**Hand-over after the visit to the rental firm**

They hire out automation by the week to machine shops and want a mobile manipulator: a self-driving battery vehicle with a cabinet, carrying a six-axis collaborative arm with gripper and camera. It brings kits of small parts to a machine and loads them. Hirers change often, are barely trained and bump into things. Volume is 100 a year.

What they need:
- 10 kg at the tool flange, to ISO 9409-1-50-4-M6, because hirers bring their own tools. With our gripper, a 6 kg load.
- Work at machine tables 800 to 1,100 mm high, up to 900 mm beyond the robot's side, gripper pointing down. It must stand by its own weight.
- At least eight kits on board, each up to 120 x 120 mm, loaded by hand at 900 to 1,150 mm.
- Pass 900 mm doorways and turn round in a 1.5 m aisle. Drive at 1.2 m/s over floors with 10 mm dips.
- At most 350 kg, for their vans' tail lifts.
- Six hours' mixed work per charge. Their docks and chargers are 48 V.
- Indoors, with dust, chips and some coolant mist.
- ISO 3691-4 and ISO 10218-1 apply. An emergency stop must be in reach on both long sides.
- A damaged arm axis must be exchanged at the hirer's site in half a day with hand tools. One person must be able to push a dead robot aside.

Cost: they will pay about €60,000, so we must build it for €35,000 or less.

Our shop mills, turns, bends sheet, welds, paints and assembles. Nearby suppliers do casting of every kind, forging, extrusion, moulding, thermoforming, printing, springs, rubber and circuit boards.

---

**What the limits add up to**

Doorways keep the vehicle near 750 mm wide. A table 900 mm beyond its side is then about 1,276 mm from an arm on the centreline. The load is 10 kg at the flange; at full stretch with the tool pointing down, 1.46 m from the shoulder, it alone asks 143 N m. I estimate that the links add about 188 N m, so the shoulder must hold some 331 N m. That moment also tries to tip the vehicle, and any ballast counts against the tail lift's 350 kg.

**Turning about the middle**

Two driven wheels stand at mid-length, with a caster near each corner. Over its safety edges the vehicle is 1,112 mm long, and it turns within a 1.27 m circle. Wheels at the rear caster line would need about 2.0 m, too much for the aisle. Mecanum wheels would turn as tightly, but cost more and collect chips.

Each 180 mm wheel sits on a 400 W gearmotor. At 150 rpm it runs 1.41 m/s.

**Wheels that follow the floor, casters that don't**

Six rigid wheels would lose drive in a 10 mm dip. A vehicle sprung all round would sway whenever the arm moves. So the casters are rigid and only the drive wheels move, each on a milled rocker pivoted 130 mm ahead of the axle. Its 5° of swing lets the wheel drop 11 mm.

The spring gives 5.8 N/mm x 40 mm = 232 N. The rocker's 250 to 130 mm levers make that 446 N at the tyre, and the weight of motor, wheel and rocker brings it to about 510 N.

These springs also lift the vehicle, which matters when the arm reaches out sideways. Without the arm's moving links, about 217 kg acts 275 mm from the caster line: 585 N m. Against it stand 199 N m from the arm and load about that line, and 510 N x 0.605 m = 309 N m from the far drive wheel. The near wheel gives back 28 N m. About 100 N m remains, which is thin. The casters therefore stand as far out as they can swivel. In a hard stop J2's brake can still add 505 - 331 = 174 N m, which would tip the vehicle. So 50 kg of steel sits low in the cabinet, ahead of the wheels, as the battery fills the bay below: a bar of 588 x 140 x 40 mm screwed between the lowest side rails, and a slab of 450 x 140 x 50 mm on top of it. They bring 50 x 9.81 x 0.275 = 135 N m more, about 240 in all.

**Where the arm and the kits go**

An arm in the middle of the deck would split the tray area. At the rear it leaves one field for nine trays of 138 x 140 mm, whose farthest centre is 791 mm from the arm's axis. The 23 kg battery goes in the front bay, as ballast that does work: it holds 23 x 9.81 x 0.63 = 142 N m about the rear casters.

Tray tops lie at 1,029 mm. The cabinet frame is slotted aluminium profile. Its cross rails are solid bar, because the arm's foot bolts screw into two of them and the risers' bolts clamp through two others. Bent 1.5 mm steel panels brace it. Four risers leave a 73 mm gap over the vehicle, and two laser scanners at opposite corners look out through it.

**Six axes from three joint sizes**

Links of 700 and 635 mm keep the elbow bent at the brief's reach. A bought arm would take a large share of the cost aim and leave field repairs to its maker. I build the joints in three sizes around bought strain wave reducers, frameless motors and brakes. The ratio is 101:1.

- J1 and J2: 280 N m lasting, 430 peak. At 120°/s, 280 N m needs 586 W; the motor gives 850 W. The brake holds 5 x 101 = 505 N m.
- J3: 140 lasting, 200 peak. At 180°/s that is 440 W at the output; with the reducer's losses it is more than the 500 W motor gives for long, so full torque at full speed stays brief. The brake holds 242 N m against a load of about 150.
- J4 to J6: 50 lasting, 70 peak. With the gripper pointing down and 10 kg at its centre, 294 mm from J4, the load is 29 N m before the wrist's own weight. In the worst tilt the forks are 434 mm from J4, and 10 kg there would ask 43 N m, so such holds may need some of the peak.

At full stretch J2 and J3 exceed their lasting ratings but not their peaks. A larger reducer would need a barrel wider than 176 mm, and a heavier arm on a vehicle with little tipping margin. Only short holds are allowed there; the controller must hand longer ones to the brakes, a rule that isn't in the model yet. Collisions are sensed from motor current, which saves six torque sensors.

**A joint that comes off on site**

Bolting a joint from inside would mean opening its grease room at the hirer's. Instead, each joint is a closed module. Hexagon bolts already stand in the link; keyholes in the output flange drop over them, the joint twists 8° to a dowel, and an open spanner tightens the bolts through the seam. The output flange is 7075, turned and milled. A stretched silicone ring then closes the seam.

Cables outside the arm would snag, so they run through a hardened steel tube in each joint, with a bore of 17 mm in J1 to J3 and 12 mm in J4 to J6.

**Links for a hundred a year**

Joint housings are A356, sand cast, then machined at the reducer seat, web, cap register and link face. Milling from solid would waste most of each block. A die-casting tool would not pay at 100 or 200 of a shape. Walls are 5 and 6 mm.

The straight lengths are 6061 tube, bonded over turned spigots and pinned. J3 and J4 are therefore exchanged together with their tubes, which end in a screwed collar. At its bored ends the upper tube sees at most the brake's 505 N m / 31,300 mm³ = 16 MPa. Stiffness sets its 130 mm diameter.

The vehicle's hoods are 3 mm vacuum-formed ABS with 3° of draft and 8 mm edge radii. Small recesses and pockets are printed.

**Lifting a tray by its edges**

Flat pads would hold 6 kg by friction alone. The fingers end in forks with a 13 mm opening for the 12 mm tray edge, so the weight rests on the prongs. The upper prongs are 2 mm shorter than the lower ones: at full length the closed forks would leave 119 mm between them, too little for a 120 mm kit. Now they leave 123 mm. Slots in the fixture plate let the forks down beside the trays.

A left-and-right-hand spindle moves both jaws 30 mm each. The 0.32 N m servo drives it through a 2:1 belt: 3,000 rpm gives 50 mm/s. I expect 150 N at each jaw. A hexagon key opens the jaws without power.

**Power and cables**

I allow 380 W on average. The 48 V, 50 Ah battery, used down to 5 %, gives 2,280 Wh, or 6.0 hours. The arm's bus runs on 4 mm² to J3 and, behind a 15 A fuse, on 2.5 mm² through the wrist. Each length is plugged at both ends, so a joint takes no long cable with it. From the last board, leads run on to two M12 sockets on the tool flange.

**Order of assembly and service**

The chassis is welded and fitted out while the cabinet and joints are built on benches. The cabinet, ballast and all, is hoisted onto its risers, then come deck, fixture, and the arm from the base out. Fans and filters are reached through the door. A replaced joint is plugged in and set to zero with a two-pin gauge across its seam.

**Check against the brief**

The model that follows lacks five things asked for here: the larger battery, the mist filters, the trays' recesses, the controller's rule for long holds and the safety-rated scanners. The scanners hold up its release.

- 10 kg at the flange: met within peak torque. A heat test must set how soon J2 and J3 hand a hold to their brakes.
- 6 kg in the gripper: not shown until the tool is weighed; it may have 4 kg at most.
- ISO 9409-1-50-4-M6: met as drawn, four M6 on a 50 mm circle, with a 31.5 mm recess and a 6 mm pin hole.
- Reach: met; the flange axis gets about 1,085 mm beyond the side at the worst table height.
- Standing unaided: to be tested. The sideways margin is about 240 N m by estimate, but only 66 in a hard stop, which the test must include; reaching over the rear needs its own tilt test.
- Kits: number met, nine trays. Size open: the closed forks' upper prongs clear a 120 mm kit by only 1.4 mm a side, and nothing centres it on the flat tray, which needs a shallow recess. Loading height: met, 1,029 mm.
- Doorway and aisle: met with the arm folded inside the vehicle's outline, 752 mm wide and a 1.27 m circle.
- Speed: met, 1.41 m/s. Dips: met, 11 mm, though wheel pressure falls to about 270 N there.
- Mass: about 310 kg, at worst 340, by estimate; to be weighed.
- Six hours: not shown with a new battery, as 6.0 hours leave nothing over if the 380 W prove low, and missed as it ages: at 80 % it gives 48 x 50 x 0.8 x 0.95 / 380 = 4.8 hours. It must grow to 65 Ah, which when aged to 80 % still gives 48 x 65 x 0.8 x 0.95 / 380 = 6.2 hours, if measurement bears out the 380 W; its extra 7 kg or so come off the ballast. Built like today's it would be 160 x 1.3 = 208 mm high, where the hood leaves 184, so a denser pack must be found.
- Docks and chargers: the battery, dock contacts and hand inlet are 48 V; the firm must be asked for its plugs and charging voltage.
- Dust and chips: filters, gaskets and seam rings are fitted; to be tested. Coolant mist: missed, as the coarse mats won't stop it when it is fine. Mist filters must replace them, and the airflow they leave for cooling has to be worked out.
- Emergency stops: met, two on each long side.
- ISO 10218-1: to be assessed. ISO 3691-4: missed, as the scanners are specified with field outputs but no safety rating; the rest is to be assessed once that is settled. They look out more than 220 mm above the floor; lower objects meet only the safety edges. Safety-rated scanners must replace them, mounted low enough to see a person lying on the floor; they cost more and need new openings in the hoods. Down there they lose the gap's free view, so their blind spots must be checked.
- Axis exchange in half a day: to be tested.
- Pushing: a key frees the wheel brakes, with a hand-held 24 V pack if the battery is dead. Push force to be tested.
- €35,000: not costed; parts and hours must be priced before release. Three shared joint sizes, sand castings, formed hoods and sensing by motor current serve it.

design.py (build123d, millimetres) builds the pieces and their assembly, and ends with product, the parts list, where each made piece names the folder of its shop programs. Its other words: bodies: what moves as one, the first standing still; joins: how the copies of a body hold; joints: a tree, each at 0 in the pose drawn; stops: copies that meet at the end of a range; couples: gears, screws, belts and cables; rolls: how it runs on the floor; springs: their two ends; cables: drawn only; order: each copy with the way it comes from, and how far; show: about six seconds of the product at work; along: threaded on before the wire is fixed; yearly: how many are made in a year; spec: the ratings, loads, sizes and flows of such a product; drives: what moves each axis; tools: tool points with their payload; tolerances: datums, sizes and fits that matter, by piece. Part 1 of 6:

FILE: design.py
"""Mobile manipulator: a differential-drive vehicle, a cabinet with a tray fixture, and a six-axis 10 kg arm with gripper and camera."""

from collections import defaultdict, namedtuple
from dataclasses import dataclass
from functools import cache
from math import acos, asin, atan2, cos, degrees, hypot, pi, radians, sin, sqrt, tan

from build123d import *


# ---------------------------------------------------------------- standard sizes
PITCH = {3: 0.5, 4: 0.7, 5: 0.8, 6: 1.0, 8: 1.25, 10: 1.5}
CLEAR = {3: 3.4, 4: 4.5, 5: 5.5, 6: 6.6, 8: 9.0, 10: 11.0}
HEAD = {3: 5.5, 4: 7.0, 5: 8.5, 6: 10.0, 8: 13.0, 10: 16.0}  # ISO 4762
COUNTERBORE = {3: 6.5, 4: 8.0, 5: 10.0, 6: 11.0, 8: 15.0}
BUTTON = {3: (5.7, 1.65), 4: (7.6, 2.2), 5: (9.5, 2.75), 6: (10.5, 3.3), 8: (14.0, 4.4)}  # ISO 7380
STUD, FLATS = {3: 5, 4: 5, 5: 8, 6: 10}, {3: 5.5, 4: 7, 5: 8, 6: 10}  # of hexagon standoffs; the flats also of bolts and nuts
HEX_HEAD, KEYHOLE = {4: 2.8, 5: 3.5, 6: 4}, {4: 8.4, 5: 10, 6: 12}  # ISO 4017: the head's height, and a hole that it passes
SUNK = 2.24  # ISO 10642: head over thread diameter
LEAD = 0.5  # lead-in chamfer
SLIP, WIDE_SLIP, SPIGOT_PLAY = 0.02, 0.07, 0.2  # pilots in turned and bored seats; in milled ones; spigots that their screws centre
BOND = 0.06  # bonded seats
TIGHT = 0.04  # shrink fits
DOWEL_FIT = 0.02  # a dowel's holes are reamed so much under, and over
PAIR_FIT = (DOWEL_FIT, 0.12)  # the play on two dowels: the first locates, the second only clocks
CLINCH_HOLE = 5.4  # for self-clinching nuts M4
PANEL_HOLE, OPERATOR_THREAD = 22.5, 12  # IEC 60947-5-1, 22 mm operators

# ---------------------------------------------------------------- vehicle
HALF_W, HALF_L, CORNER = 358, 545, 80
BASE_Z, BASE_T = 30, 5
BASE_TOP = BASE_Z + BASE_T
SKIRT_T, SKIRT_TOP, SKIRT_LIP = 2, 91, 30
SKIRT_H = SKIRT_TOP - BASE_Z - SKIRT_T - 0.5  # the hoods stand clear of it
HOOD_TOP, HOOD_BEVEL, HOOD_EDGE, HOOD_T = 222, 25, 8, 3
HOOD_DRAFT = 3
BULGE_X, BULGE_Y, BULGE_FOOT, BULGE_TAPER = 376, 116, 144, 9
SEAM = [(-126, HOOD_TOP - 7), (-140, 199), (-174, 134), (-178, SKIRT_TOP)]  # between the hoods, as y and z
SEAM_GAP = 3
PANEL_LOW, PANEL_HIGH, PANEL_WING = (122, 143), 154, 176  # half width and height at its foot; half widths at its top and its facets
PANEL_SLOPE = 45
BROW_X, BROW_DROP = 215, 5  # beside the panel the bevel reaches further down
SCREEN, SCREEN_AT, SCREEN_SCREWS = (130, 76), 57, (132, 95)
BUTTON_X, BUTTON_AT = 118, 60
KEY_AT = (160, -516, 196)
BAY_W, BAY_LOW, BAY_HIGH, BAY_DEPTH, BAY_WALL = 156, 54, 128, 76, 3
BAY_MOUTH = 6 - HALF_L
BAY_EARS = [(s * (BAY_W / 2 + 14), BAY_MOUTH + 40) for s in (-1, 1)]
CHARGE_X, CHARGE_Z, CHARGE_PIN_X = 11, 88, 30
CONTACT_BLOCK, CONTACT_CUP = 36, (18, 12, 8)  # the cup's outside, bore and height
CONTACT_SHANK, CONTACT_KEY, CONTACT_NIP, CONTACT_STUD = 8, (16, 4), 1, 18  # the key's flats and depth; the shank ends short of the block's back
CONTACT_SCREWS, BAY_BACK_T, BAY_WINDOW = [(x, z) for x in (-35, 35) for z in (-10, 10)], 6, (48, 24)
CHARGE_PIN_L, CHARGE_PIN_SEAT, CHARGE_PIN_TIGHT = 28, 14, 0.03  # the guide pins lead the contacts by 6
LUG_T, LUG_L = 1.2, 18
STOP_Y, STOP_Z, STOP_HOLE, STOP_SUNK = 421, 138, 52, 20
HATCH_Y, HATCH_W, HATCH_H = -365, 88, 67
HATCH_SOCKETS = {"Service socket": (19, 10), "Charging inlet": (-19, 10)}
STRIP_Z, STRIP_H, STRIP_T, STRIP_X, STRIP_Y = 65, 19, 3, 187, 410
EDGE_Z, EDGE_H, EDGE_T, EDGE_Y = 34, 19, 11, 308
SKIRT_LEADS = [(-199, STRIP_Z + STRIP_H / 2), (199, STRIP_Z + STRIP_H / 2), (210, EDGE_Z + EDGE_H / 2)]
SCANNER_X, SCANNER_Y, SCANNER_Z, SCANNER_HOLE = 263, 468, 184, 72
HOOD_SCREW, PANEL_SCREW = (282, 404), (75, 439)

# Chassis and running gear
WALL_X, WALL_T, WALL_LIP, WALL_HIGH_Y, WALL_END = 185, 5, 50, 330, 490
WALL_TOP = HOOD_TOP - HOOD_T  # the lips carry the hoods and close their slots
BULKHEAD_Y, BULKHEAD_T, BULKHEAD_LIP, BULKHEAD_EAR = 424, 4, 28, 34
BULKHEAD_SCREWS = [(BULKHEAD_Y + 23, z) for z in (54, 88)]
CASTER_X, CASTER_Y, CASTER_H, CASTER_WHEEL, CASTER_TRAIL, CASTER_BOLTS, CASTER_ROOM = 295, 420, 103, 75, 20, (50, 70), 124  # as far out as they can swivel
CASTER_PLATE = 5
BRIDGE_X, BRIDGE_T, BRIDGE_Y, BRIDGE_END = SCANNER_X, 8, 338, 495
BRIDGE_TOP = CASTER_H + BRIDGE_T
BRACKET_T, BRACKET_W, BRACKET_SCREWS, SCANNER_SCREWS = 3, 24, (378, 408), (SCANNER_Y - 18, SCANNER_Y + 18)
WHEEL_D, WHEEL_W, WHEEL_X = 180, 50, 330
AXLE_Z = WHEEL_D / 2
WHEEL_NOTCH = (255, 100)
ROCKER_X, ROCKER_T, ROCKER_SWING = 277, 30, 5
PIVOT_Y, PIVOT_Z, PIVOT_D, BUSH_D = -130, 70, 12, 14
BLOCK_W, BLOCK_L, BLOCK_CHEEK, BLOCK_FLOOR = 50, 44, 8.8, 14
BLOCK_BOLTS = [(0, -12), (0, 12)]
GEAR_PILOT, GEAR_FLANGE, GEAR_PCD, GEAR_OUT, GEAR_OUT_PCD, GEAR_STAND = 80, 104, 92, 56, 42, 20
TAIL_LOW, TAIL_HIGH, TAIL_END = 62, 84, 145
SPRING_Y, SPRING_D, SPRING_WIRE, SPRING_COILS, SPRING_FITTED, SPRING_FREE = 120, 30, 3.5, 14, 90, 130  # 510 N on each wheel
SPRING_STOP, POST_THREADS = 23.5, (14, 21)  # the tail's travel to each stop; the post's threads below and above
RISER_X, RISER_Y, RISER_D = 160, 282, 40
HOOD_SLOT = RISER_D + 2
HARNESS_X, HARNESS_Y, GROMMET = 155, (20, -20, 60), 22  # up into the cabinet: power, data, stop buttons
HARNESS_HOLES = [(HARNESS_X, y) for y in HARNESS_Y]
WALL_HOLE, WALL_HOLE_Y, WALL_HOLE_Z = 70, (-250, -150, 150, 250), 125
HANGER_Y, HANGER_Z, HANGER, HANGER_T = (-305, -90, 90, 305), 196, (38, 146, 188), 2  # carry the looms along the side walls: reach, bottom, top
CLIP_AT, CLIP_POST, CLIP_D, CLIP_ARM = (0, 20), 120, (20, 15.5), 17  # holds the battery's cores
BATTERY, BATTERY_Y = (264, 345, 160), -230
BATTERY_FOOT, BATTERY_EAR_T, BATTERY_HEEL, HOOK_T = 16, 5, 28, 3
CLIP_SCREW = (CLIP_AT[0] - CLIP_ARM, CLIP_AT[1])
TERMINALS_Y, TERMINALS_Z, PLUS_X, FUSE_L = BATTERY_Y + BATTERY[1] / 2 + 14, BASE_TOP + CLIP_POST + CLIP_D[0] / 2, 20, 20
BATTERY_BOLTS = [(x, BATTERY_Y - BATTERY[1] / 2 - BATTERY_FOOT / 2) for x in (-100, 0, 100)]
SKIRT_SCREWS = {"front": [(-342, -215), (-342, -315), (342, -215), (342, -315), (-140, -529), (140, -529)],
                "rear": [(-342, 180), (-342, 315), (342, 180), (342, 315), (-140, 529), (140, 529)]}
Unit = namedtuple("Unit", "size at grams sold")  # a bought case with two ears along y
VEHICLE_UNITS = {
    "Wheel driver": Unit((80, 110, 36), [(-80, 140), (80, 140)], 450, "servo driver 48 V 15 A rms, 45 A peak, CANopen, STO, 24 V logic supply, brake output with release input"),
    "Navigation controller": Unit((130, 130, 60), [(-62, 310)], 1200, "AMR navigation controller 24 V 30 W with gyroscope and antenna connector"),
    "Safety controller": Unit((90, 130, 70), [(75, 310)], 500, "safety controller 24 V 5 W, 20 inputs, 4 outputs, PL e"),
    "Vehicle converter": Unit((90, 100, 40), [(265, -250)], 600, "DC-DC converter 48 V to 24 V 200 W"),
    "Contactor": Unit((44, 46, 60), [(-232, 250), (-296, 250)], 350, "DC contactor, 2-pole, 48 V 50 A, coil 24 V with diode, mirror contact"),
    "Fuse block": Unit((70, 90, 40), [(265, 250)], 300, "fuse block 58 V: 40 A cabinet, 40 A charging, 15 A inlet, 30 A wheels, 10 A controls, with precharge, and charging relay with bypass diode"),
}
EAR, EAR_T = 14, 3

# ---------------------------------------------------------------- cabinet
CAB_W, CAB_L, CAB_CORNER, CAB_LOW, SKIN_T = 340, 520, 60, 295.5, 1.5  # half width, half length
DECK_TOP, DECK_T, DECK_PROUD = 1010, 15, 3
DECK_LOW = DECK_TOP - DECK_T
SKIN_SEAM, SKIN_LIP, SKIN_TOP_LIP, DECK_REBATE = 195, 36, 18, 2
DOOR_Y, DOOR_Z, DOOR_GAP, DOOR_LIP = (-420, 192), (345, 932), 2.5, 16
LATCH_Y, LATCH_Z, LATCH = 158, 637, (28, 92)
LOCK_Z, LOCK_DEPTH, LOCK_SCREWS = LATCH_Z - 24, 14, [(0, 0), (0, 30)]
HINGE_AT, HINGE_Z, DOOR_SWING = (-333, -413), (430, 820), 107
VENT, VENT_Z, VENT_CORNER, VENT_HOLE, VENT_PITCH = (368, 130), 804, 22, 4, 10
CAB_STOP_Y, CAB_STOP_Z, CAB_STOP_HOLE, WELL_WALL, WELL_RIM = 343, 882, (56, 52), 2, 1.5
WELL_FLOOR, YOKE_W = 3, 36
RELEASE_X = 60  # the arm's brake release button, in the rear wall
DOOR_SEAL = 6  # a foam strip on the lock's post, squeezed by a quarter
DECK_PORTS, DECK_PORT_D = [(-59, 177), (59, 177)], 46
FIXTURE_T, FIXTURE_END, POCKET_DEPTH, POCKET_PLAY, POCKET_LEAD = 10, 66, 3, 0.3, 1
TRAY, TRAY_PITCH, TRAY_Y, TRAY_EDGE, TRAY_CORNER = (138, 140, 12), (246, 176), -221, 0.8, 5
FIXTURE_SCREWS = [(x, y) for x in (-248, 0, 248) for y in (-490, 46)]
FIXTURE_PINS = [(-124, -490), (124, 46)]

# Frame and equipment
PROFILE, SLOT_W, SLOT_LIP, SLOT_DEPTH, CORE_HOLE = 40, 8.2, 3, 13, 6.8  # 40 x 40 profile with 8 mm slots
SLOT_NUT = 11.5  # from the profile's face to a nut's back
FLOOR_T = 2
FLOOR_Z = CAB_LOW + SKIN_T
FRAME_LOW = FLOOR_Z + FLOOR_T
FRAME_X, POST_Y, RAIL_Y = 314, (-452, 205, 400), (-472, 470)
POST_L = DECK_LOW - FRAME_LOW - 2 * PROFILE
CROSS_L = 2 * FRAME_X - PROFILE
BALLAST_Y, BALLAST_W, BALLAST_SCREWS = -395, 140, (-430, -360)  # a steel bar between the lower side rails
BALLAST_SLAB, BALLAST_GRIP, BALLAST_BOLTS = (450, 50), 26, [(x, y) for x in (-180, 180) for y in (-35, 35)]  # and a slab on top of it, clear of the electrical plate's screws
DECK_SCREWS = [(s * FRAME_X, y) for s in (-1, 1) for y in (441, 10, -400)]
FLOOR_SCREWS = [(x, y) for x in (-250, 250) for y in (-RISER_Y, RISER_Y)]
SKIN_SCREWS = {"front": [(s * FRAME_X, y) for s in (-1, 1) for y in (-400, -130, 150)] + [(x, CAB_W - FRAME_X - CAB_L) for x in (-200, 200)],
               "rear": [(s * FRAME_X, y) for s in (-1, 1) for y in (245, 440)] + [(x, CAB_L - CAB_W + FRAME_X) for x in (-200, 200)]}
SHEAR_W, SHEAR_LIP, SHEAR_WINDOW, SHEAR_SCREWS = 400, 20, 220, (-180, -110, -40, 40, 110, 180)
PLATE_T, PLATE_Z, PLATE_SCREWS_Z = 2, (345, 950), (365, 555, 740, 930)
FAN, FAN_T, FAN_X, FAN_BOLTS, GUARD_T = 120, 38, 80, 105, 1.6  # 120 mm axial fan
DUCT_GAP, DUCT_SEAL, FAN_PLATE = 7, 10, (540, 164)  # the fan plate's crown stands this far behind the vent, and a foam frame closes the gap
FAN_Y = SKIN_T + DUCT_GAP + PLATE_T - CAB_L
FILTER, FILTER_GRID, FILTER_LEDGE = (96, 120, 8), 2, 4
CONTROLLER = Unit((260, 330, 190), [(-110, 0)], 7500, "arm controller 48 V DC 2.5 kW peak with safety I/O, CAN bus, and fused logic and safe brake outputs")
PLATE_UNITS = {  # on the electrical plate: along the vehicle, and height
    "Vision computer": Unit((190, 150, 60), [(-280, 740)], 2000, "fanless industrial computer 24 V 45 W with PoE port"),
    "Cabinet converter": Unit((90, 150, 40), [(-70, 740)], 700, "DC-DC converter 48 V to 24 V 200 W"),
    "Braking resistor": Unit((50, 150, 25), [(80, 740)], 400, "aluminium-clad braking resistor 5 ohm 150 W"),
}
DIN_Y, DIN_Z, DIN_L, DIN_SCREWS = -125, 540, 420, 390  # EN 60715 top-hat rail, 35 x 7.5
DIN_UNITS = {
    "Arm breaker": Unit((36, 85, 70), [-150], 220, "DC circuit breaker 2-pole 60 V 30 A, curve C"),
    "Converter breaker": Unit((36, 85, 70), [-110], 220, "DC circuit breaker 2-pole 60 V 6 A"),
    "Terminal block": Unit((72, 60, 45), [-30], 180, "rail terminal block, 10 poles, 10 mm2, 57 A"),
    "Network switch": Unit((30, 115, 75), [60], 250, "Ethernet switch 24 V 3 W, 5 ports"),
    "Light controller": Unit((45, 100, 75), [130], 250, "LED light controller 24 V 1 A"),
}

# ---------------------------------------------------------------- arm
ARM_Y = 355
FOOT_D, FOOT_H, FOOT_RIM, FOOT_FLARE, FOOT_BOLTS, FOOT_SEAT, FOOT_PIN_AT, FOOT_SLOT = 232, 104, 23, 55, 146, 16, 108, 8.1
UPPER_ARM, FOREARM = 700, 635
BEND_DROP, BEND_REACH = 80, 78  # the forearm's elbow
BASE_TURN, LEAN, ELBOW_BEND, WRIST_TURN = 16.5, 6.5, 114.5, 90


# A joint's power board. Its sockets stand upright and take angled plugs, whose power cores leave at the height "wires".
# inner and outer: the 48 V bus, at the hole and at the flat; branch: a fused outlet; signal: inner and outer; coupler: for camera and light.
Stage = namedtuple("Stage", "name d flat wires pitch inner outer branch signal coupler motor brake")
MAIN_STAGE = Stage("Main power board", 90, 40, 26, 7.2, (-21, 0), (33.5, -12), (-9, -18.5), ((3, -16.5), (26.5, -23.5)), (24, 2), (26, 19), (24.5, -29.5))
WRIST_STAGE = Stage("Power board", 80, 32, 14.5, 5, (-19, 0), (27.5, -7.5), (-10, -16.5), ((3, -16.5), (24.5, -16.5)), (22.5, 3.5), (18.5, 16), (21.5, -22.2))


@dataclass(frozen=True)
class Size:
    """One of three joint sizes. z runs from the face of the driven link toward the cap; x points along the branch."""

    name: int  # size of the strain wave gear
    radius: float
    wall: float
    branch_z: float
    seam: tuple  # the cap's slanted seat: height over the branch, slope
    cap: tuple  # height over the branch, slope, edge radius
    cap_screws: tuple  # radius, angles
    # The inside
    flange_t: float
    rim_t: float  # the output flange's rim, which lies sunk in the driven link
    bolts: tuple  # through that rim: circle, count, thread, length
    gap: float  # between the link and the housing, for a spanner
    floor: tuple  # the link's seat: thickness, opening
    wave_rise: float
    output_d: float
    output: tuple  # the screws into the reducer's output, class 12.9: circle, count, thread, length
    gear_d: float
    gear_l: float
    fixed: tuple  # those into its fixed ring, likewise
    flex_d: float
    web_t: float
    shield_t: float
    stator: tuple  # outside, bore, stack, end turns
    rotor_bore: float
    bearing: tuple  # number, bore, outside
    rear_t: float
    brake: tuple  # outside, length, screw circle, thread, screw length
    tube_d: float
    tube_seal: tuple  # the tube's land, outside, width
    tube_bearing: tuple  # number, outside, width
    hub_l: float  # the encoder hub's hold on the shaft
    lead_d: float  # the motor's three cores in their sleeve
    stage: Stage
    pillars: tuple  # carry the cap ring: radius, angles, thread, length
    ring_t: float

    gear_top = property(lambda j: j.flange_t + j.gear_l)
    web_top = property(lambda j: j.gear_top + j.web_t)
    shield_top = property(lambda j: j.web_top + j.shield_t)
    front_bearing = property(lambda j: j.shield_top + SPIGOT - BEARING_W)
    wave_z = property(lambda j: j.flange_t + j.wave_rise)
    stack_z = property(lambda j: j.shield_top + SPIGOT + 1 + j.stator[3])
    rear_z = property(lambda j: j.stack_z + j.stator[2] + j.stator[3] + 1)
    brake_z = property(lambda j: j.rear_z + j.rear_t)
    brake_top = property(lambda j: j.brake_z + j.brake[1])
    control_z = property(lambda j: j.brake_top + SHIM + STANDOFFS[0])
    power_z = property(lambda j: j.control_z + BOARD_T + STANDOFFS[1])
    case_flange_t = property(lambda j: STUD[j.pillars[2]] + 1)
    case_flange = property(lambda j: j.shield_top + j.case_flange_t)
    ring_z = property(lambda j: j.case_flange + j.pillars[3])
    ring_top = property(lambda j: j.ring_z + j.ring_t)
    nose_z = property(lambda j: j.wave_z + j.tube_seal[2] + 0.5)
    shaft_end = property(lambda j: j.brake_top + HUB_SEAT)
    shaft_bore = property(lambda j: j.tube_d + (1.5 if j.tube_d >= 20 else 1))
    tail_d = property(lambda j: j.bearing[1] - 1)
    tube_bore = property(lambda j: j.tube_d - 2 * TUBE_WALL)
    rim_d = property(lambda j: 2 * (j.radius - RING_T))
    flats = property(lambda j: j.bearing[1] - 2.4)
    bore = property(lambda j: j.radius - j.wall)
    case_d = property(lambda j: j.stator[0] + 6)
    register = property(lambda j: j.bore + 1)  # the radius of the housing's mouth, which centres the cap
    gear_pilot = property(lambda j: j.output_d - 2)
    brake_pilot = property(lambda j: j.bearing[2] + 2)
    hub_seal = property(lambda j: (j.bearing[1] + 5, j.bearing[1] + 15, 7))  # DIN 3760: shaft, outside, width
    flange_seal = property(lambda j: j.flex_d + 3.5)  # the inside of the output's O-ring


SPIGOT, BEARING_W, SEAT_L = 2, 7, 8
RING_T, RING_SEAT, RING_STRETCH, SEAM_PLAY = 2, 2, 2, 0.5  # a seam's rubber ring, and the housing's lip that it is stretched over
TWIST, DOWEL_ANGLE = 8, 89  # a joint drops over its bolts' heads and twists this far, until its slot meets the dowel
DOWEL_D, DOWEL_L, DOWEL_PROUD, TUBE_Z, TUBE_WALL = 5, 12, 4, -1, 1.5
GEAR_FIT, GEAR_PILOT_L, BRAKE_PILOT_L = 0.01, 3, 1.5  # the bearing shield's pilot in the flexspline; the motor case's in the brake
TUBE_FIT, TUBE_TIGHT, SEAL_LEAD = 0.02, 0.06, 15  # the cable tube is ground so much under size; the interference in its seat; the cone that opens the seal's lip
RETAINER_T, RETAINER_NIP = 1.5, 0.15  # the front bearing stands proud of its seat, so that its retainer clamps it
SHIELD_CORD, SHIELD_GLAND, FLANGE_CORD, FLANGE_GLAND = 2, (2.8, 1.55), 1, (1.6, 0.78)  # O-rings and their glands' width and depth
BOARD_T, BOARD_HOLE, STANDOFF_PCD, STANDOFFS = 1.6, 19, 66, (10, 8)
PAD, PAD_T = (-15, 10, 13.5, 33), 3  # the thermal pad over the main board's bridge, squeezed by a sixth
LEAD_ANGLE, BRAKE_ANGLE = 14, -26  # of the motor's and the brake's leads from the branch
WAVE_ROOM, WAVE_FREE = 1.6, 2.4  # the rear bearing's spring
# The encoders. Heights count from the back of the brake.
JOINT_TRACK, MOTOR_TRACK, TRACK_W, TRACK_T, TRACK_Z = 13.5, 24.3, 7.4, 2, 9.1  # twin tracks: radii, width, thickness, and height, 0.3 under their sensors
HUB_SEAT, HUB_BEARING_Z, HUB_LEDGE = -0.5, 0.6, 2  # the hub stops on the shaft's end, the motor's ring on the hub's ledge, and the joint's ring on the bearing's inner ring
SHIM = 0.3  # under the standoffs: chosen from 0.1 to 0.7 with a depth gauge, so that these stand 1.2 over the tracks
CAP_WALL, CAP_PROUD, CAP_DRAFT, GASKET_T, GASKET_SQUEEZED = 2.5, 1, 1, 3, 2
CAP_GRIP, CAP_POST = 3, 9.6
CAP_RIB, CAP_RIB_ANGLES, CAP_TONGUE = (6, 1.6), (60, 75, 105, 120, 170), 5  # on each side; their ends enter the housing
MARK_D, MARK_DEPTH, MARK_Z, MARK_ANGLE = 3, 2.5, (12, -10), -90  # a two-pin gauge in the holes on both sides of a seam masters the joint

LARGE = Size(32, radius=88, wall=6, branch_z=108, seam=(70, 13.5), cap=(96, 8.5, 9), cap_screws=(76, (30, 90, 150, 210, 270, 330)),
             flange_t=12, rim_t=6, bolts=(156, 12, 6, 16), gap=5.5, floor=(26, 140), wave_rise=9.5, output_d=112, output=(100, 16, 5, 16), gear_d=142, gear_l=42,
             fixed=(132, 12, 5, 35), flex_d=80, web_t=8, shield_t=5, stator=(112, 72, 26, 5), rotor_bore=40,
             bearing=(6806, 30, 42), rear_t=12, brake=(100, 20, 88, 4, 30), tube_d=20, tube_seal=(22, 32, 5), tube_bearing=(6704, 27, 4), hub_l=9, lead_d=5.5,
             stage=MAIN_STAGE, pillars=(65, (60, 90, 120, 150, 240, 300), 6, 85), ring_t=5)
MEDIUM = Size(25, radius=65, wall=5, branch_z=80, seam=(52, 14), cap=(90, 0, 7), cap_screws=(54, (45, 135, 225, 315)),
              flange_t=9, rim_t=5, bolts=(113, 8, 5, 16), gap=5, floor=(26, 100), wave_rise=7.5, output_d=86, output=(77, 16, 4, 12), gear_d=110, gear_l=34,
              fixed=(102, 12, 4, 25), flex_d=62, web_t=6, shield_t=4, stator=(85, 54, 22, 4), rotor_bore=36,
              bearing=(6806, 30, 42), rear_t=10, brake=(85, 16, 72, 4, 25), tube_d=20, tube_seal=(22, 32, 5), tube_bearing=(6704, 27, 4), hub_l=9, lead_d=4,
              stage=MAIN_STAGE, pillars=(50.4, (90, 180, 270), 5, 75), ring_t=5)
SMALL = Size(20, radius=51, wall=5, branch_z=66, seam=(30, 25), cap=(70, 0, 18), cap_screws=(38, (30, 150, 210, 330)),
             flange_t=7, rim_t=4, bolts=(87, 8, 4, 12), gap=4.5, floor=(21, 78), wave_rise=5.5, output_d=70, output=(62, 16, 3, 10), gear_d=90, gear_l=28,
             fixed=(82, 12, 3, 20), flex_d=50, web_t=5, shield_t=3, stator=(68, 42, 14, 3.5), rotor_bore=26,
             bearing=(6804, 20, 32), rear_t=10, brake=(74, 13, 54, 3, 20), tube_d=15, tube_seal=(17, 28, 5), tube_bearing=(6702, 21, 4), hub_l=6, lead_d=3,
             stage=WRIST_STAGE, pillars=(41, (45, 135, 225, 315), 3, 75), ring_t=3)

Collar = namedtuple("Collar", "band_d band_l spigot_d spigot_bore screws flare tube_d tube_wall seat")  # screws: count, thread, length; seat: the tube's bored ends
UPPER = Collar(176, 33, 160, 140, (12, 6, 16), 57, 130, 3, 125)
LOWER = Collar(118, 30, 104, 88, (8, 5, 12), 32, 90, 3, 85)
LINK_PIN, LINK_PIN_L, LINK_PIN_PLAY, LINK_PIN_ANGLE = 6, 12, 0.1, 180  # clocks each bonded lap, and backs its bond
BAND_T, LAP, COLLAR_SUNK = 2, 28, 0.9  # the band, a bonded spigot's length, the screws under the band
BARB, BARB_L = 0.5, 3  # holds a band in its collar's groove

Housing = namedtuple("Housing", "size reach branch_r blend end pin", defaults=[None])  # end: a floor for the next joint, a collar's spigot, or a tube's with its pin's angle
BASE_HOUSING = Housing(LARGE, 124, 88, 15, "floor")
SHOULDER_HOUSING = Housing(LARGE, 100, 88, 10, UPPER)
ELBOW_HOUSING = Housing(MEDIUM, 81, UPPER.tube_d / 2, 9, UPPER.seat, LINK_PIN_ANGLE)
FOREARM_HOUSING = Housing(SMALL, 66, LOWER.tube_d / 2, 11, LOWER.seat, LINK_PIN_ANGLE - 180)
WRIST_HOUSING = Housing(SMALL, 62, 51, 9, "floor")
UPPER_TUBE = UPPER_ARM - SHOULDER_HOUSING.reach - UPPER.band_l - UPPER.flare - ELBOW_HOUSING.reach
LOWER_TUBE = FOREARM - BEND_REACH - LOWER.band_l - LOWER.flare - FOREARM_HOUSING.reach

# ---------------------------------------------------------------- tool
FLANGE_L, FLANGE_BOSS, FLANGE_BOSS_H, FLANGE_PCD, FLANGE_RECESS, FLANGE_PIN = 56, 63, 3, 50, 31.5, 6  # ISO 9409-1-50-4-M6
FLANGE_BUTTONS, FLANGE_BUTTON_Z, FLANGE_BUTTON_HOLE, FLANGE_BUTTON_SEAT = (244, 196), 22, 16, 15
FLANGE_MARK = 300  # J6's mastering hole, level with the buttons
FLANGE_FLOOR = 18  # under the hollow for the buttons, the sockets and their leads
PORTS, PORT_Y, PORT_Z, PORT_PAD, PORT_TURN = {"Tool": -13, "Camera": 13}, 45, 27, 24, -15  # two sockets on a flat in the flange's far side
PORT_THREAD, SOCKET_L, PLUG_AXIS, PLUG_LEG = (16, 1.5, 10), 13, 30, 28  # IEC 61076-2-101 and -109, M12: panel sockets and angled plugs
TOOL_X, TOOL_W, TOOL_T = (-255, 65), 76, 16
CHANNEL_W, CHANNEL_DEPTH, SLEEVE_BORE = 12, 7, 18
GRIP_X, GRIP_L, GRIP_W, GRIP_H, COVER_T = -166, 178, 66, 90, 1.5
FINGER_OUT, FINGER_W, FINGER_T, FINGER_Y, FINGER_L, FINGER_TIP = 102, 11, 10, 45, 90, 72
FORK_H, FORK_DEPTH, PRONG, PRONG_SHORT = 21, 10, 4, 2  # a fork takes a tray's edge between its prongs; the upper one is shorter, to clear the kit
BAR_T, BAR_IN, BAR_W, BAR_STEP, BAR_GAP = 10, 50, 24, 1, 2.5
BAR_CHANNEL = 1.5  # takes the carriage's foot, and so squares the bar
STROKE = 30
CAMERA_X, CAMERA, CAMERA_TOP = 72, (29, 29, 46), -36  # C-mount
LIGHT_D, LIGHT_BORE, LIGHT_H, LIGHT_TOP = 120, 50, 33, -129
CAM_BRACKET_X, CAM_BRACKET_T, CAM_BRACKET_Y, CAM_BRACKET_BEND = (28, 116), 5, (-30, 50), 6.5
CAM_BRACKET_SCREWS, CAM_BRACKET_PINS = [(38, -20), (56, -20)], [(34, -11), (59, -11)]
LIGHT_SCREWS = [(CAMERA_X - 13, 41), (CAMERA_X + 13, 41)]
CAMERA_SCREWS = [(CAMERA_X - 10, -66), (CAMERA_X + 10, -66), (CAMERA_X, -44)]

# Inside the gripper
GRIP_PLATE, CHEEK_X, GRIP_INNER_W = 8, 86, 60
CHEEK_IN, CHEEK_LOW = CHEEK_X - GRIP_PLATE, COVER_T - GRIP_H
CHEEK_SCREWS = [(y, -GRIP_PLATE / 2) for y in (-20, 20)]
SPINDLE_Z, SPINDLE_D, SPINDLE_LEAD, JOURNAL_D = -68, 8, 2, 6
GUIDE_Y, GUIDE_D, GUIDE_SEAT, GUIDE_BUSH_L = 22, 10, 5, 10
GUIDE_L = 2 * (CHEEK_IN + GUIDE_SEAT) - 0.5
KEY_W, KEY_L, KEY_SUNK = 2, 10, 1.2  # DIN 6885
CARRIAGE_X, CARRIAGE_TOP, CARRIAGE_LOW, FOOT_X, FOOT_W = (36, 77), -53, -85, (BAR_IN, 72), 20
NUT_D, NUT_L, NUT_FLANGE, NUT_SCREWS, NUT_SUNK = 10.2, 10, (22, 3.5), 16, 7  # flanged nut for Tr8
SHUTTER_T, SHUTTER_W, TINE_W, TINE_PITCH, SHUTTER_SCREWS = 3, 40, 3, 7, [(49, -15), (49, 15)]
BELT_PITCH, BELT_TEETH, BELT_W, BELT_BACK, BELT_X, PULLEY_TEETH = 3, 50, 6, 1.2, 1, (16, 32)  # HTD 3M
PULLEY_D = [teeth * BELT_PITCH / pi for teeth in PULLEY_TEETH]
BELT_FREE = BELT_PITCH * (BELT_TEETH - sum(PULLEY_TEETH) / 2)
BELT_SPAN = (BELT_FREE + sqrt(BELT_FREE ** 2 - 2 * (PULLEY_D[1] - PULLEY_D[0]) ** 2)) / 4
SERVO, SERVO_L, SERVO_FLANGE_T, SERVO_PILOT, SERVO_PCD, SERVO_SHAFT, SERVO_FLAT = 40, 68, 5, 30, 46, (8, 25), 3.5  # 40 mm servo flange
SERVO_X, SERVO_Y = -9.5, -7
SERVO_Z = round(SPINDLE_Z + sqrt(BELT_SPAN ** 2 - SERVO_Y ** 2), 1)
PINION_Z, PINION_HUB, PINION_SCREW = BELT_X - SERVO_X, 18, 7  # the belt's middle on the motor's shaft; the hub; its set screw, from that middle
MOUNT_T, MOUNT_FOOT_T, MOUNT_END, MOUNT_SUNK, MOUNT_SCREWS, MOUNT_SLIDE = 6, 4, (28, 17), 1.5, [(21, -10), (21, 10)], 5
GRIP_MOUNT, GRIP_PINS = [(x, y) for x in (-60, 60) for y in (-20, 20)], [(-45, 0), (45, 0)]
GRIP_DRIVER = Unit((30, 30, 16), [(47, 0)], 25, "miniature servo driver 12 to 60 V, 5 A rms, CANopen, with encoder and switch inputs")
GRIP_CABLE_AT, SWITCH_AT, SWITCH_L = (70, -10), (71, 11), 44
BAR_SCREWS = (FOOT_X[0] + 6, FOOT_X[1] - 5)


# ================================================================ sketches and features
UP, DOWN = (Align.CENTER, Align.CENTER, Align.MIN), (Align.CENTER, Align.CENTER, Align.MAX)
CENTRE = [(0, 0)]


def level(z):
    return Plane.XY.offset(z)


def under(z):
    """The plane at height z, looking down, with x as it is seen from above and y reversed."""
    return Plane((0, 0, z), x_dir=(1, 0, 0), z_dir=(0, 0, -1))


def flipped(points):
    return [(x, -y) for x, y in points]


def polar(r, angle):
    return r * cos(radians(angle)), r * sin(radians(angle))


def ring(pcd, count, start=None):
    """A bolt circle; without a start, a gap lies on the x axis."""
    start = 180 / count if start is None else start
    return [polar(pcd / 2, start + 360 * k / count) for k in range(count)]


def corners(w, h, x=0, y=0):
    return [(x + s * w / 2, y + t * h / 2) for s in (-1, 1) for t in (-1, 1)]


def outline(points, plane=Plane.XY):
    """A face through corners (u, v). A third number rounds the corner, or chamfers it if it is negative."""
    stops = []
    for k, point in enumerate(points):
        before, here, after = (Vector(*points[i % len(points)][:2]) for i in (k - 1, k, k + 1))
        size = point[2] if len(point) > 2 else 0
        back, on = (before - here).normalized(), (after - here).normalized()
        half = radians(back.get_angle(on)) / 2
        run = size / tan(half) if size > 0 else -size
        crown = here + (back + on).normalized() * (size / sin(half) - size) if size > 0 else None
        stops.append((here + back * run, crown, here + on * run))
    with BuildSketch(plane) as sketch:
        with BuildLine():
            for (start, crown, end), following in zip(stops, stops[1:] + stops[:1]):
                if crown is not None:
                    ThreePointArc(start, crown, end)
                elif (end - start).length > 1e-6:
                    Line(start, end)
                if (following[0] - end).length > 1e-6:
                    Line(end, following[0])
        make_face()
    return sketch.sketch


def slab(x0, x1, y0, y1, radius=0, plane=Plane.XY):
    return outline([(x0, y0, radius), (x1, y0, radius), (x1, y1, radius), (x0, y1, radius)], plane)


def strip(path, t, plane=Plane.XY):
    """The section of a bent sheet: it lies to the left of the path, whose corners carry their inside radius."""
    near, far = [], []
    for k, point in enumerate(path):
        here = Vector(*point[:2])
        come = (here - Vector(*path[k - 1][:2])).normalized() if k else None
        go = (Vector(*path[k + 1][:2]) - here).normalized() if k < len(path) - 1 else come
        come = go if come is None else come
        across = Vector(0, 0, 1).cross(come + go) * (t / (1 + come.dot(go)))
        inner, left = point[2] if len(point) > 2 else 0, come.cross(go).Z > 0
        near.append((here.X, here.Y, inner and inner + t * left))
        far.append((here.X + across.X, here.Y + across.Y, inner and inner + t * (not left)))
    return outline(near + far[::-1], plane)


def lip(edge, along, inward, up, length, width, t, radius):
    """Adds a flange to a sheet. edge: the middle of the outside corner; the sheet runs on toward up."""
    plane = Plane(Vector(edge), x_dir=inward, z_dir=Vector(inward).cross(Vector(up)))
    extrude(strip([(0, radius + t + 1), (0, 0, radius), (width, 0)], t, plane), length / 2, dir=along, both=True)


def turned(*points):
    """Adds a body of revolution about z, from corners (radius, z)."""
    revolve(outline(points, Plane.XZ), Axis.Z)


def sleeve(outer, inner, z0, z1, edge=0):
    turned((inner / 2, z0, -edge), (outer / 2, z0, -edge), (outer / 2, z1, -edge), (inner / 2, z1, -edge))


def block(x0, x1, y0, y1, z0, z1, mode=Mode.ADD):
    with Locations(((x0 + x1) / 2, (y0 + y1) / 2, (z0 + z1) / 2)):
        Box(abs(x1 - x0), abs(y1 - y0), abs(z1 - z0), mode=mode)


def spots(plane, points):
    """Places on one plane or on each of several."""
    return [Location(p) * Pos(*point) for p in (plane if isinstance(plane, list) else [plane]) for point in points]


def bosses(plane, points, d, height):
    with Locations(*spots(plane, points)):
        Cylinder(d / 2, height, align=UP)


def holes(plane, points, d, depth):
    with Locations(*spots(plane, points)):
        Cylinder(d / 2, depth, align=DOWN, mode=Mode.SUBTRACT)


def tapped(plane, points, m, depth):
    """Blind threads, drilled three pitches deeper."""
    holes(plane, points, m, depth)
    holes(plane, points, round(m - PITCH[m] + 0.001, 1), depth + 3 * PITCH[m])


def counterbored(plane, points, m, depth, sunk):
    holes(plane, points, CLEAR[m], depth)
    holes(plane, points, COUNTERBORE[m], sunk)


def countersunk(plane, points, m, depth, sunk=0):
    """For heads that lie on the plane, or sunk below it."""
    holes(plane, points, CLEAR[m], depth)
    with Locations(*spots(plane, points)), Locations((0, 0, 0.1)):
        Cone(m / 2, SUNK * m / 2 + sunk + 0.1, (SUNK - 1) * m / 2 + sunk + 0.1, align=DOWN, mode=Mode.SUBTRACT)


def radial(radius, z, angles):
    """Planes that touch a cylinder about z and look outward."""
    return [Plane((*polar(radius, a), z), x_dir=(0, 0, 1), z_dir=(*polar(1, a), 0)) for a in angles]


def spread(count):
    return [360 * (k + 0.5) / count for k in range(count)]


def slanted(z, slope):
    """The plane through (0, 0, z) that rises toward +x."""
    return Plane((0, 0, z), x_dir=(cos(radians(slope)), 0, sin(radians(slope))), z_dir=(-sin(radians(slope)), 0, cos(radians(slope))))


def across(x, z=0):
    """The plane square to x: its own x is the y axis and its own y is up."""
    return Plane((x, 0, z), x_dir=(0, 1, 0), z_dir=(1, 0, 0))


# ================================================================ standard parts
@cache
def make_screw(kind, m, length):
    with BuildPart() as part:
        tip = [(0, -length), (m / 2, -length, -0.6 * PITCH[m])]
        if kind == "ISO4762":
            top = m
            turned(*tip, (m / 2, 0), (HEAD[m] / 2, 0), (HEAD[m] / 2, m, -0.1 * m), (0, m))
        elif kind == "ISO7380":
            d, top = BUTTON[m]
            turned(*tip, (m / 2, 0), (d / 2, 0), (d / 2, 0.15 * top), (0.4 * d, 0.65 * top), (0.23 * d, top), (0, top))
        elif kind == "ISO4026":
            top = 0
            turned(*tip, (m / 2, 0), (0, 0))
        else:
            top = 0
            turned(*tip, (m / 2, (1 - SUNK) * m / 2), (SUNK * m / 2, 0), (0, 0))
        with BuildSketch(level(top)):
            RegularPolygon(m * {"ISO4762": 0.4, "ISO4026": 0.25}.get(kind, 0.31), 6, major_radius=False)
        extrude(amount=-0.4 * m, mode=Mode.SUBTRACT)
    return part.part


def make_bolt(m, length):
    """ISO 4017."""
    with BuildPart() as part:
        turned((0, -length), (m / 2, -length, -0.6 * PITCH[m]), (m / 2, 0), (0, 0))
        with BuildSketch():
            RegularPolygon(FLATS[m] / 2, 6, major_radius=False)
        extrude(amount=HEX_HEAD[m])
    return part.part


def make_nut(m, flats, height):
    with BuildPart() as part:
        with BuildSketch():
            RegularPolygon(flats / 2, 6, major_radius=False)
            Circle(m / 2, mode=Mode.SUBTRACT)
        extrude(amount=height)
    return part.part


def make_clinch_nut():
    """M4; its shank lies in the sheet, under z = 0."""
    with BuildPart() as part:
        turned((2, -0.9), (CLINCH_HOLE / 2, -0.9), (CLINCH_HOLE / 2, 0), (3.95, 0), (3.95, 2), (2, 2))
    return part.part


def make_ring(outer, inner, height, edge=0):
    with BuildPart() as part:
        sleeve(outer, inner, 0, height, edge)
    return part.part


def make_pin(d, length):
    with BuildPart() as part:
        turned((0, 0), (d / 2, 0, -LEAD), (d / 2, length, -LEAD), (0, length))
    return part.part


def make_standoff(m, length):
    """Hexagon spacer with a stud below and a thread above."""
    with BuildPart() as part:
        with BuildSketch():
            RegularPolygon(FLATS[m] / 2, 6, major_radius=False)
        extrude(amount=length)
        bosses(under(0), CENTRE, m, STUD[m])
        holes(level(length), CENTRE, m, min(length - 2, 3 * m))
    return part.part


def make_bush(outer, inner, length, flange):
    """Flanged plain bush; the flange lies on z = 0."""
    with BuildPart() as part:
        turned((inner / 2, -length), (outer / 2, -length, -0.3), (outer / 2, 0), (flange / 2, 0), (flange / 2, 1), (inner / 2, 1))
    return part.part


def make_o_ring(inner, cord):
    with BuildPart() as part:
        Torus((inner + cord) / 2, cord / 2)
    return part.part


def make_shaft_seal(shaft, outer, width):
    """Its lip and its hollow face the grease, at z = 0."""
    r, rim = shaft / 2, outer / 2 + TIGHT
    with BuildPart() as part:
        turned((r + 0.4, 0), (r + 1.1, 0), (r + 1.3, width - 1), (rim - 1, width - 1), (rim - 1, 0), (rim, 0), (rim, width, -0.3), (r + 0.5, width), (r - 0.1, 0.6))
    return part.part


def make_slot_nut(m):
    """For an 8 mm slot along x; the profile's face is z = 0. Its sprung ball bears on the slot's floor and keeps it in place."""
    half = [(3.9, -0.8), (3.9, -SLOT_LIP), (7, -SLOT_LIP), (7, -8), (4, -SLOT_NUT)]
    with BuildPart() as part:
        extrude(outline(half + [(-y, z) for y, z in half[::-1]], Plane.YZ), 10, both=True)
        if m > 6:
            block(-10, 10, -4, 4, -SLOT_LIP, 0, Mode.SUBTRACT)
        holes(level(0), CENTRE, m, SLOT_NUT)
        with Locations((7, 0, 2 - SLOT_DEPTH)):
            Sphere(2)
    return part.part


def make_grommet(hole, sheet, wall=5):
    """Membrane grommet for a sheet that lies under z = 0."""
    with BuildPart() as part:
        r = hole / 2
        turned((r - wall, -sheet - 2), (r + 1.2, -sheet - 2), (r + 1.2, -sheet), (r, -sheet), (r, 0), (r + 3, 0), (r + 3, 2, -1), (r - wall, 2))
    return part.part


def ears(unit, x=0, y=0):
    """A bought case's screw holes: one in each ear, or two where the case is wide."""
    w, l, _ = unit.size
    return corners(w - 30, l + EAR, x, y) if w > 150 else [(x, y + s * (l + EAR) / 2) for s in (-1, 1)]


def make_unit(unit):
    """A bought case with two ears, cooling grooves and a row of sockets on its lid."""
    w, l, h = unit.size
    with BuildPart() as part:
        extrude(slab(-w / 2, w / 2, -l / 2 - EAR, l / 2 + EAR, 3), EAR_T, dir=(0, 0, 1))
        extrude(slab(-w / 2, w / 2, -l / 2, l / 2, 3), h - 6, dir=(0, 0, 1))
        block(4 - w / 2, w / 2 - 4, 4 - l / 2, 18 - l / 2, h - 6, h)
        with Locations((0, 10, h - 6)), GridLocations(10, 0, int(w // 10) - 1, 1):
            Box(4, l - 28, 3, align=DOWN, mode=Mode.SUBTRACT)
        holes(level(EAR_T), ears(unit), CLEAR[4], EAR_T)
    return part.part


def make_operator(head_d, head_h, body_l):
    """A 22 mm panel operator; the panel's face is z = 0."""
    with BuildPart() as part:
        turned((0, -body_l), (10, -body_l), (10, -OPERATOR_THREAD), (11, -OPERATOR_THREAD), (11, 0), (head_d / 2, 0), (head_d / 2, head_h, 0.7 * head_h), (0, head_h))
    return part.part


def make_key_switch():
    with BuildPart() as part:
        add(make_operator(31, 4, 28))
        block(-1, 1, -7, 7, 1, 4, Mode.SUBTRACT)
    return part.part


def make_stop_button():
    """Mushroom stop button, 22 mm."""
    with BuildPart() as part:
        add(make_operator(28, 4, 36))
        turned((0, 4), (10, 4), (10, 10), (18, 10), (18, 20, 5), (0, 22))
    return part.part


def make_ring_nut():
    with BuildPart() as part:
        with BuildSketch():
            RegularPolygon(14.5, 8)
            Circle(11, mode=Mode.SUBTRACT)
        extrude(amount=5)
    return part.part


# ================================================================ arm: joints
def dowel_at(j):
    return [polar(j.bolts[0] / 2, DOWEL_ANGLE)]


def fixed_screws(j):
    """They clamp case, shield and housing to the reducer; each pillar stands midway between two of them."""
    pitch = 360 / j.fixed[1]
    return ring(*j.fixed[:2], (j.pillars[1][0] + pitch / 2) % pitch)


def bolt_thread(j):
    return j.bolts[3] - j.rim_t + 2 * PITCH[j.bolts[2]]


def joint_seat(plane, j):
    """Cuts what a joint's output flange is fixed to: the recess that centres its rim, threads and dowel hole."""
    holes(plane, CENTRE, j.rim_d, j.rim_t)
    with Locations(plane):
        Cone(j.rim_d / 2, j.rim_d / 2 + LEAD, LEAD, align=DOWN, mode=Mode.SUBTRACT)
    tapped(plane.offset(-j.rim_t), ring(*j.bolts[:2]), j.bolts[2], bolt_thread(j))
    holes(plane.offset(-j.rim_t), dowel_at(j), DOWEL_D - DOWEL_FIT, DOWEL_L - DOWEL_PROUD)


def seam_plane(j, lift=0):
    return slanted(j.branch_z + j.seam[0], j.seam[1]).offset(lift)


def branch_plane(h, x=None):
    """The end of a housing's branch; its x points to the cap."""
    return Plane((h.reach if x is None else x, 0, h.size.branch_z), x_dir=(0, 0, 1), z_dir=(1, 0, 0))


def branch_end(h):
    """Diameter, bore and length of the spigot on a housing's branch."""
    if isinstance(h.end, Collar):
        return h.end.spigot_d - SPIGOT_PLAY, h.end.spigot_bore, h.end.band_l - 3
    return h.end - 3 * BOND, h.end - 2 * h.size.wall - 1, LAP


@cache
def housing_body(h, below, above):
    """Barrel and branch with their blend; the barrel runs on past both of its faces."""
    j = h.size
    with BuildPart() as part:
        with Locations((0, 0, -below)):
            Cylinder(j.radius, below + j.branch_z + j.radius + above, align=UP, rotation=(0, 0, 180))
        with Locations(branch_plane(h, 0)):
            Cone(min(h.branch_r - 1, j.radius - 2.5), h.branch_r, h.reach, align=UP)
        fillet([e for e in part.edges() if e.geom_type not in (GeomType.LINE, GeomType.CIRCLE)], h.blend)
    return part.part


def web_bore(j):
    """The radius of the web's bore, which is the outer wall of the bearing shield's gland."""
    return j.gear_pilot / 2 + SHIELD_GLAND[0]


@cache
def housing_room(h, stock=0.0, past=40):
    """The hollow of a housing, with stock left on the reducer's seat, the web and the cap's register."""
    j = h.size
    web_top, top = j.web_top + 2, j.branch_z + j.radius + past
    mouth = [(j.bore, register_z(j)), (j.bore - stock / 4, register_z(j) + stock), (j.bore - stock / 4, top)] if stock else [(j.bore, top)]
    with BuildPart() as branch:
        if h.end == "floor":
            bosses(branch_plane(h, 0), CENTRE, 2 * j.bore - 6, h.reach - j.floor[0])
            bosses(branch_plane(h, 0), CENTRE, j.floor[1], h.reach + past)
        else:
            _, bore, length = branch_end(h)
            inner = min(h.branch_r, j.radius - 3) - j.wall
            revolve(outline([(0, 0), (inner, 0), (inner, h.reach - 16), (bore / 2 - 0.01, h.reach - 7), (bore / 2, h.reach + length + past), (0, h.reach + length + past)],
                            Plane(branch_plane(h, 0).origin, x_dir=(0, 0, 1), z_dir=(0, 1, 0))), Axis(branch_plane(h, 0).origin, (1, 0, 0)))
        if h.reach - j.radius > 30:
            holes(level(web_top + 1), CENTRE, 2 * j.radius, web_top + 1)
        else:
            block(0, h.reach + past if h.end == "floor" else j.radius + 1, -j.radius, j.radius, 0, web_top + 1, Mode.SUBTRACT)
    with BuildPart() as part:
        turned((0, -past), (j.bore, -past), (j.bore, j.gear_top - SEAT_L - 2 - (j.bore - j.gear_d / 2)), (j.gear_d / 2 - stock, j.gear_top - SEAT_L - 2 + stock),
               (j.gear_d / 2 - stock, j.gear_top - stock), (web_bore(j) - stock, j.gear_top - stock), (web_bore(j) - stock, web_top),
               (j.bore, web_top), *mouth, (0, top))
        add(branch.part)
    return part.part


def land(j):
    """The radius to which the back of a housing's web is faced."""
    return j.gear_d / 2 + 0.2


def register_z(j):
    return j.branch_z + j.seam[0] - round(j.register * tan(radians(j.seam[1]))) - CAP_TONGUE - 1


def round_branch(h, radius, z, angle):
    return [Plane(Location(branch_plane(h)) * Location(p)) for p in radial(radius, z, [angle])]


def housing_marks(h):
    """The mastering holes of the housing's own joint, and of the one on its floor."""
    own = radial(h.size.radius, MARK_Z[0], [MARK_ANGLE])
    return own + round_branch(h, h.branch_r, MARK_Z[1], MARK_ANGLE) if h.end == "floor" else own


def housing_pin(h):
    return round_branch(h, h.end / 2, LAP / 2, h.pin)

@cache
def make_housing(h):
    j = h.size
    with BuildPart() as part:
        add(housing_body(h, 10, 30))
        if h.end != "floor":
            d, _, length = branch_end(h)
            bosses(branch_plane(h), CENTRE, d, length)
            chamfer(part.edges().filter_by(GeomType.CIRCLE).sort_by(Axis.X)[-1], LEAD)
        split(bisect_by=level(j.gap), keep=Keep.TOP)
        split(bisect_by=seam_plane(j), keep=Keep.BOTTOM)
        add(housing_room(h), mode=Mode.SUBTRACT)
        revolve(slab(j.radius - RING_T, j.radius + 5, 0, j.gap + RING_SEAT, plane=Plane.XZ), Axis.Z, mode=Mode.SUBTRACT)
        holes(level(j.web_top + 2), CENTRE, 2 * land(j), 2)
        holes(level(j.web_top), fixed_screws(j), CLEAR[j.fixed[2]], j.web_t)
        holes(under(register_z(j)), CENTRE, 2 * j.register, 2 * j.radius)
        holes(housing_marks(h), CENTRE, MARK_D, MARK_DEPTH)
        if h.end == "floor":
            joint_seat(branch_plane(h), j)
        elif isinstance(h.end, Collar):
            collar_threads(branch_plane(h), h.end)
        else:
            holes(housing_pin(h), CENTRE, LINK_PIN - DOWEL_FIT, LINK_PIN_L)
    return part.part


def collar_screws(c, radius):
    return radial(radius, c.band_l / 2, spread(c.screws[0]))


def collar_threads(plane, c):
    holes([Plane(Location(plane) * Location(p)) for p in collar_screws(c, c.spigot_d / 2)], CENTRE, c.screws[1], (c.spigot_d - c.spigot_bore) / 2 + 1)


def make_seam_ring(j):
    """Flat rubber ring, at its free size: stretched on, it lies flush. It shuts the gap over the joint's bolts, and is pulled back onto the housing to reach them."""
    with BuildPart() as part:
        sleeve(2 * j.radius - RING_STRETCH, j.rim_d - RING_STRETCH, SEAM_PLAY, j.gap + RING_SEAT)
    return part.part


def output_blank(j):
    """The cable tube is pressed in down to a shoulder, beyond which the mouth is rounded for the cables."""
    rim, hub, seat, mouth = (j.rim_d - WIDE_SLIP) / 2, j.output_d / 2 + 3, (j.tube_seal[0] - TUBE_FIT - TUBE_TIGHT) / 2, j.tube_bore / 2
    with BuildPart() as part:
        turned((mouth, -j.rim_t, 2.5), (rim, -j.rim_t, -LEAD), (rim, 0), (hub, 0, 1), (hub, j.flange_t + 2.5, -LEAD),
               (j.output_d / 2, j.flange_t + 2.5, -LEAD), (j.output_d / 2, j.flange_t), (seat, j.flange_t, -LEAD), (seat, TUBE_Z), (mouth, TUBE_Z))
    return part.part


def flange_gland(j):
    """The radii of the groove for the O-ring under the circular spline."""
    return [(j.flange_seal + FLANGE_CORD + s * FLANGE_GLAND[0]) / 2 for s in (-1, 1)]


def rim_openings(j):
    """A keyhole for each bolt, and the dowel's slot."""
    r, m = j.bolts[0] / 2, j.bolts[2]
    slots = [(angle, CLEAR[m]) for angle in spread(j.bolts[1])] + [(DOWEL_ANGLE, DOWEL_D + 0.1)]
    with BuildSketch(mode=Mode.PRIVATE) as sketch:
        for angle, width in slots:
            with BuildLine(mode=Mode.PRIVATE) as path:
                CenterArc((0, 0), r, angle, -TWIST)
            SlotArc(path.edge(), width)
        with Locations(*[polar(r, angle - TWIST) for angle in spread(j.bolts[1])]):
            Circle(KEYHOLE[m] / 2)
    return sketch.sketch


def make_output_flange(j):
    """Closes the reducer's grease room; the screws inside the O-ring go in with sealant. Its rim is bolted to the link from outside."""
    with BuildPart() as part:
        add(output_blank(j))
        revolve(slab(*flange_gland(j), j.flange_t - FLANGE_GLAND[1], j.flange_t, plane=Plane.XZ), Axis.Z, mode=Mode.SUBTRACT)
        counterbored(under(-j.rim_t), ring(*j.output[:2]), j.output[2], j.rim_t + j.flange_t, j.rim_t + j.output[2] + 0.5)
        extrude(rim_openings(j), j.rim_t, dir=(0, 0, -1), mode=Mode.SUBTRACT)
    return part.part


def cable_tube_l(j):
    return j.brake_top + TRACK_Z - TUBE_Z


def tube_land(j):
    """Where the seal's land ends, and the cone before it."""
    end = j.wave_z + 2 - TUBE_Z
    return end, end + round((j.tube_seal[0] - j.tube_d) / 2 / tan(radians(SEAL_LEAD)), 1)


def make_cable_tube(j):
    """Hardened and ground. The seal's lip passes the long stem freely, and a cone leads it up onto its land."""
    stem, seat, bore, (land_l, cone) = (j.tube_d - TUBE_FIT) / 2, (j.tube_seal[0] - TUBE_FIT) / 2, j.tube_bore / 2, tube_land(j)
    with BuildPart() as part:
        turned((bore, 0, -0.3), (seat, 0, -0.3), (seat, land_l), (stem, cone), (stem, cable_tube_l(j), -0.3), (bore, cable_tube_l(j), -0.3))
    return part.part


def tube_race(j):
    return (j.tube_d + j.tube_bearing[1]) / 2


def make_tube_bearing_inner(j):
    """The bearing steadies the cable tube, and the encoder ring on it, in the encoder hub."""
    return make_ring(tube_race(j) - 0.05, j.tube_d, j.tube_bearing[2], 0.2)


def make_tube_bearing_outer(j):
    return make_ring(j.tube_bearing[1], tube_race(j) + 0.05, j.tube_bearing[2], 0.2)


def make_circular_spline(j):
    """The reducer's output: circular spline and inner ring of the crossed roller bearing."""
    r, race = j.output_d / 2 - SLIP / 2, j.gear_top - 0.42 * j.gear_l
    with BuildPart() as part:
        turned((j.flex_d / 2 + 1.2, j.flange_t), (r, j.flange_t, -LEAD), (r, race - 4), (r + 3, race - 4), (r + 3, race + 4), (r, race + 4), (r, j.gear_top - 6),
               (j.flex_d / 2 + 1.2, j.gear_top - 6))
        holes(under(j.flange_t), ring(*j.output[:2]), j.output[2], 2.6 * j.output[2])
    return part.part
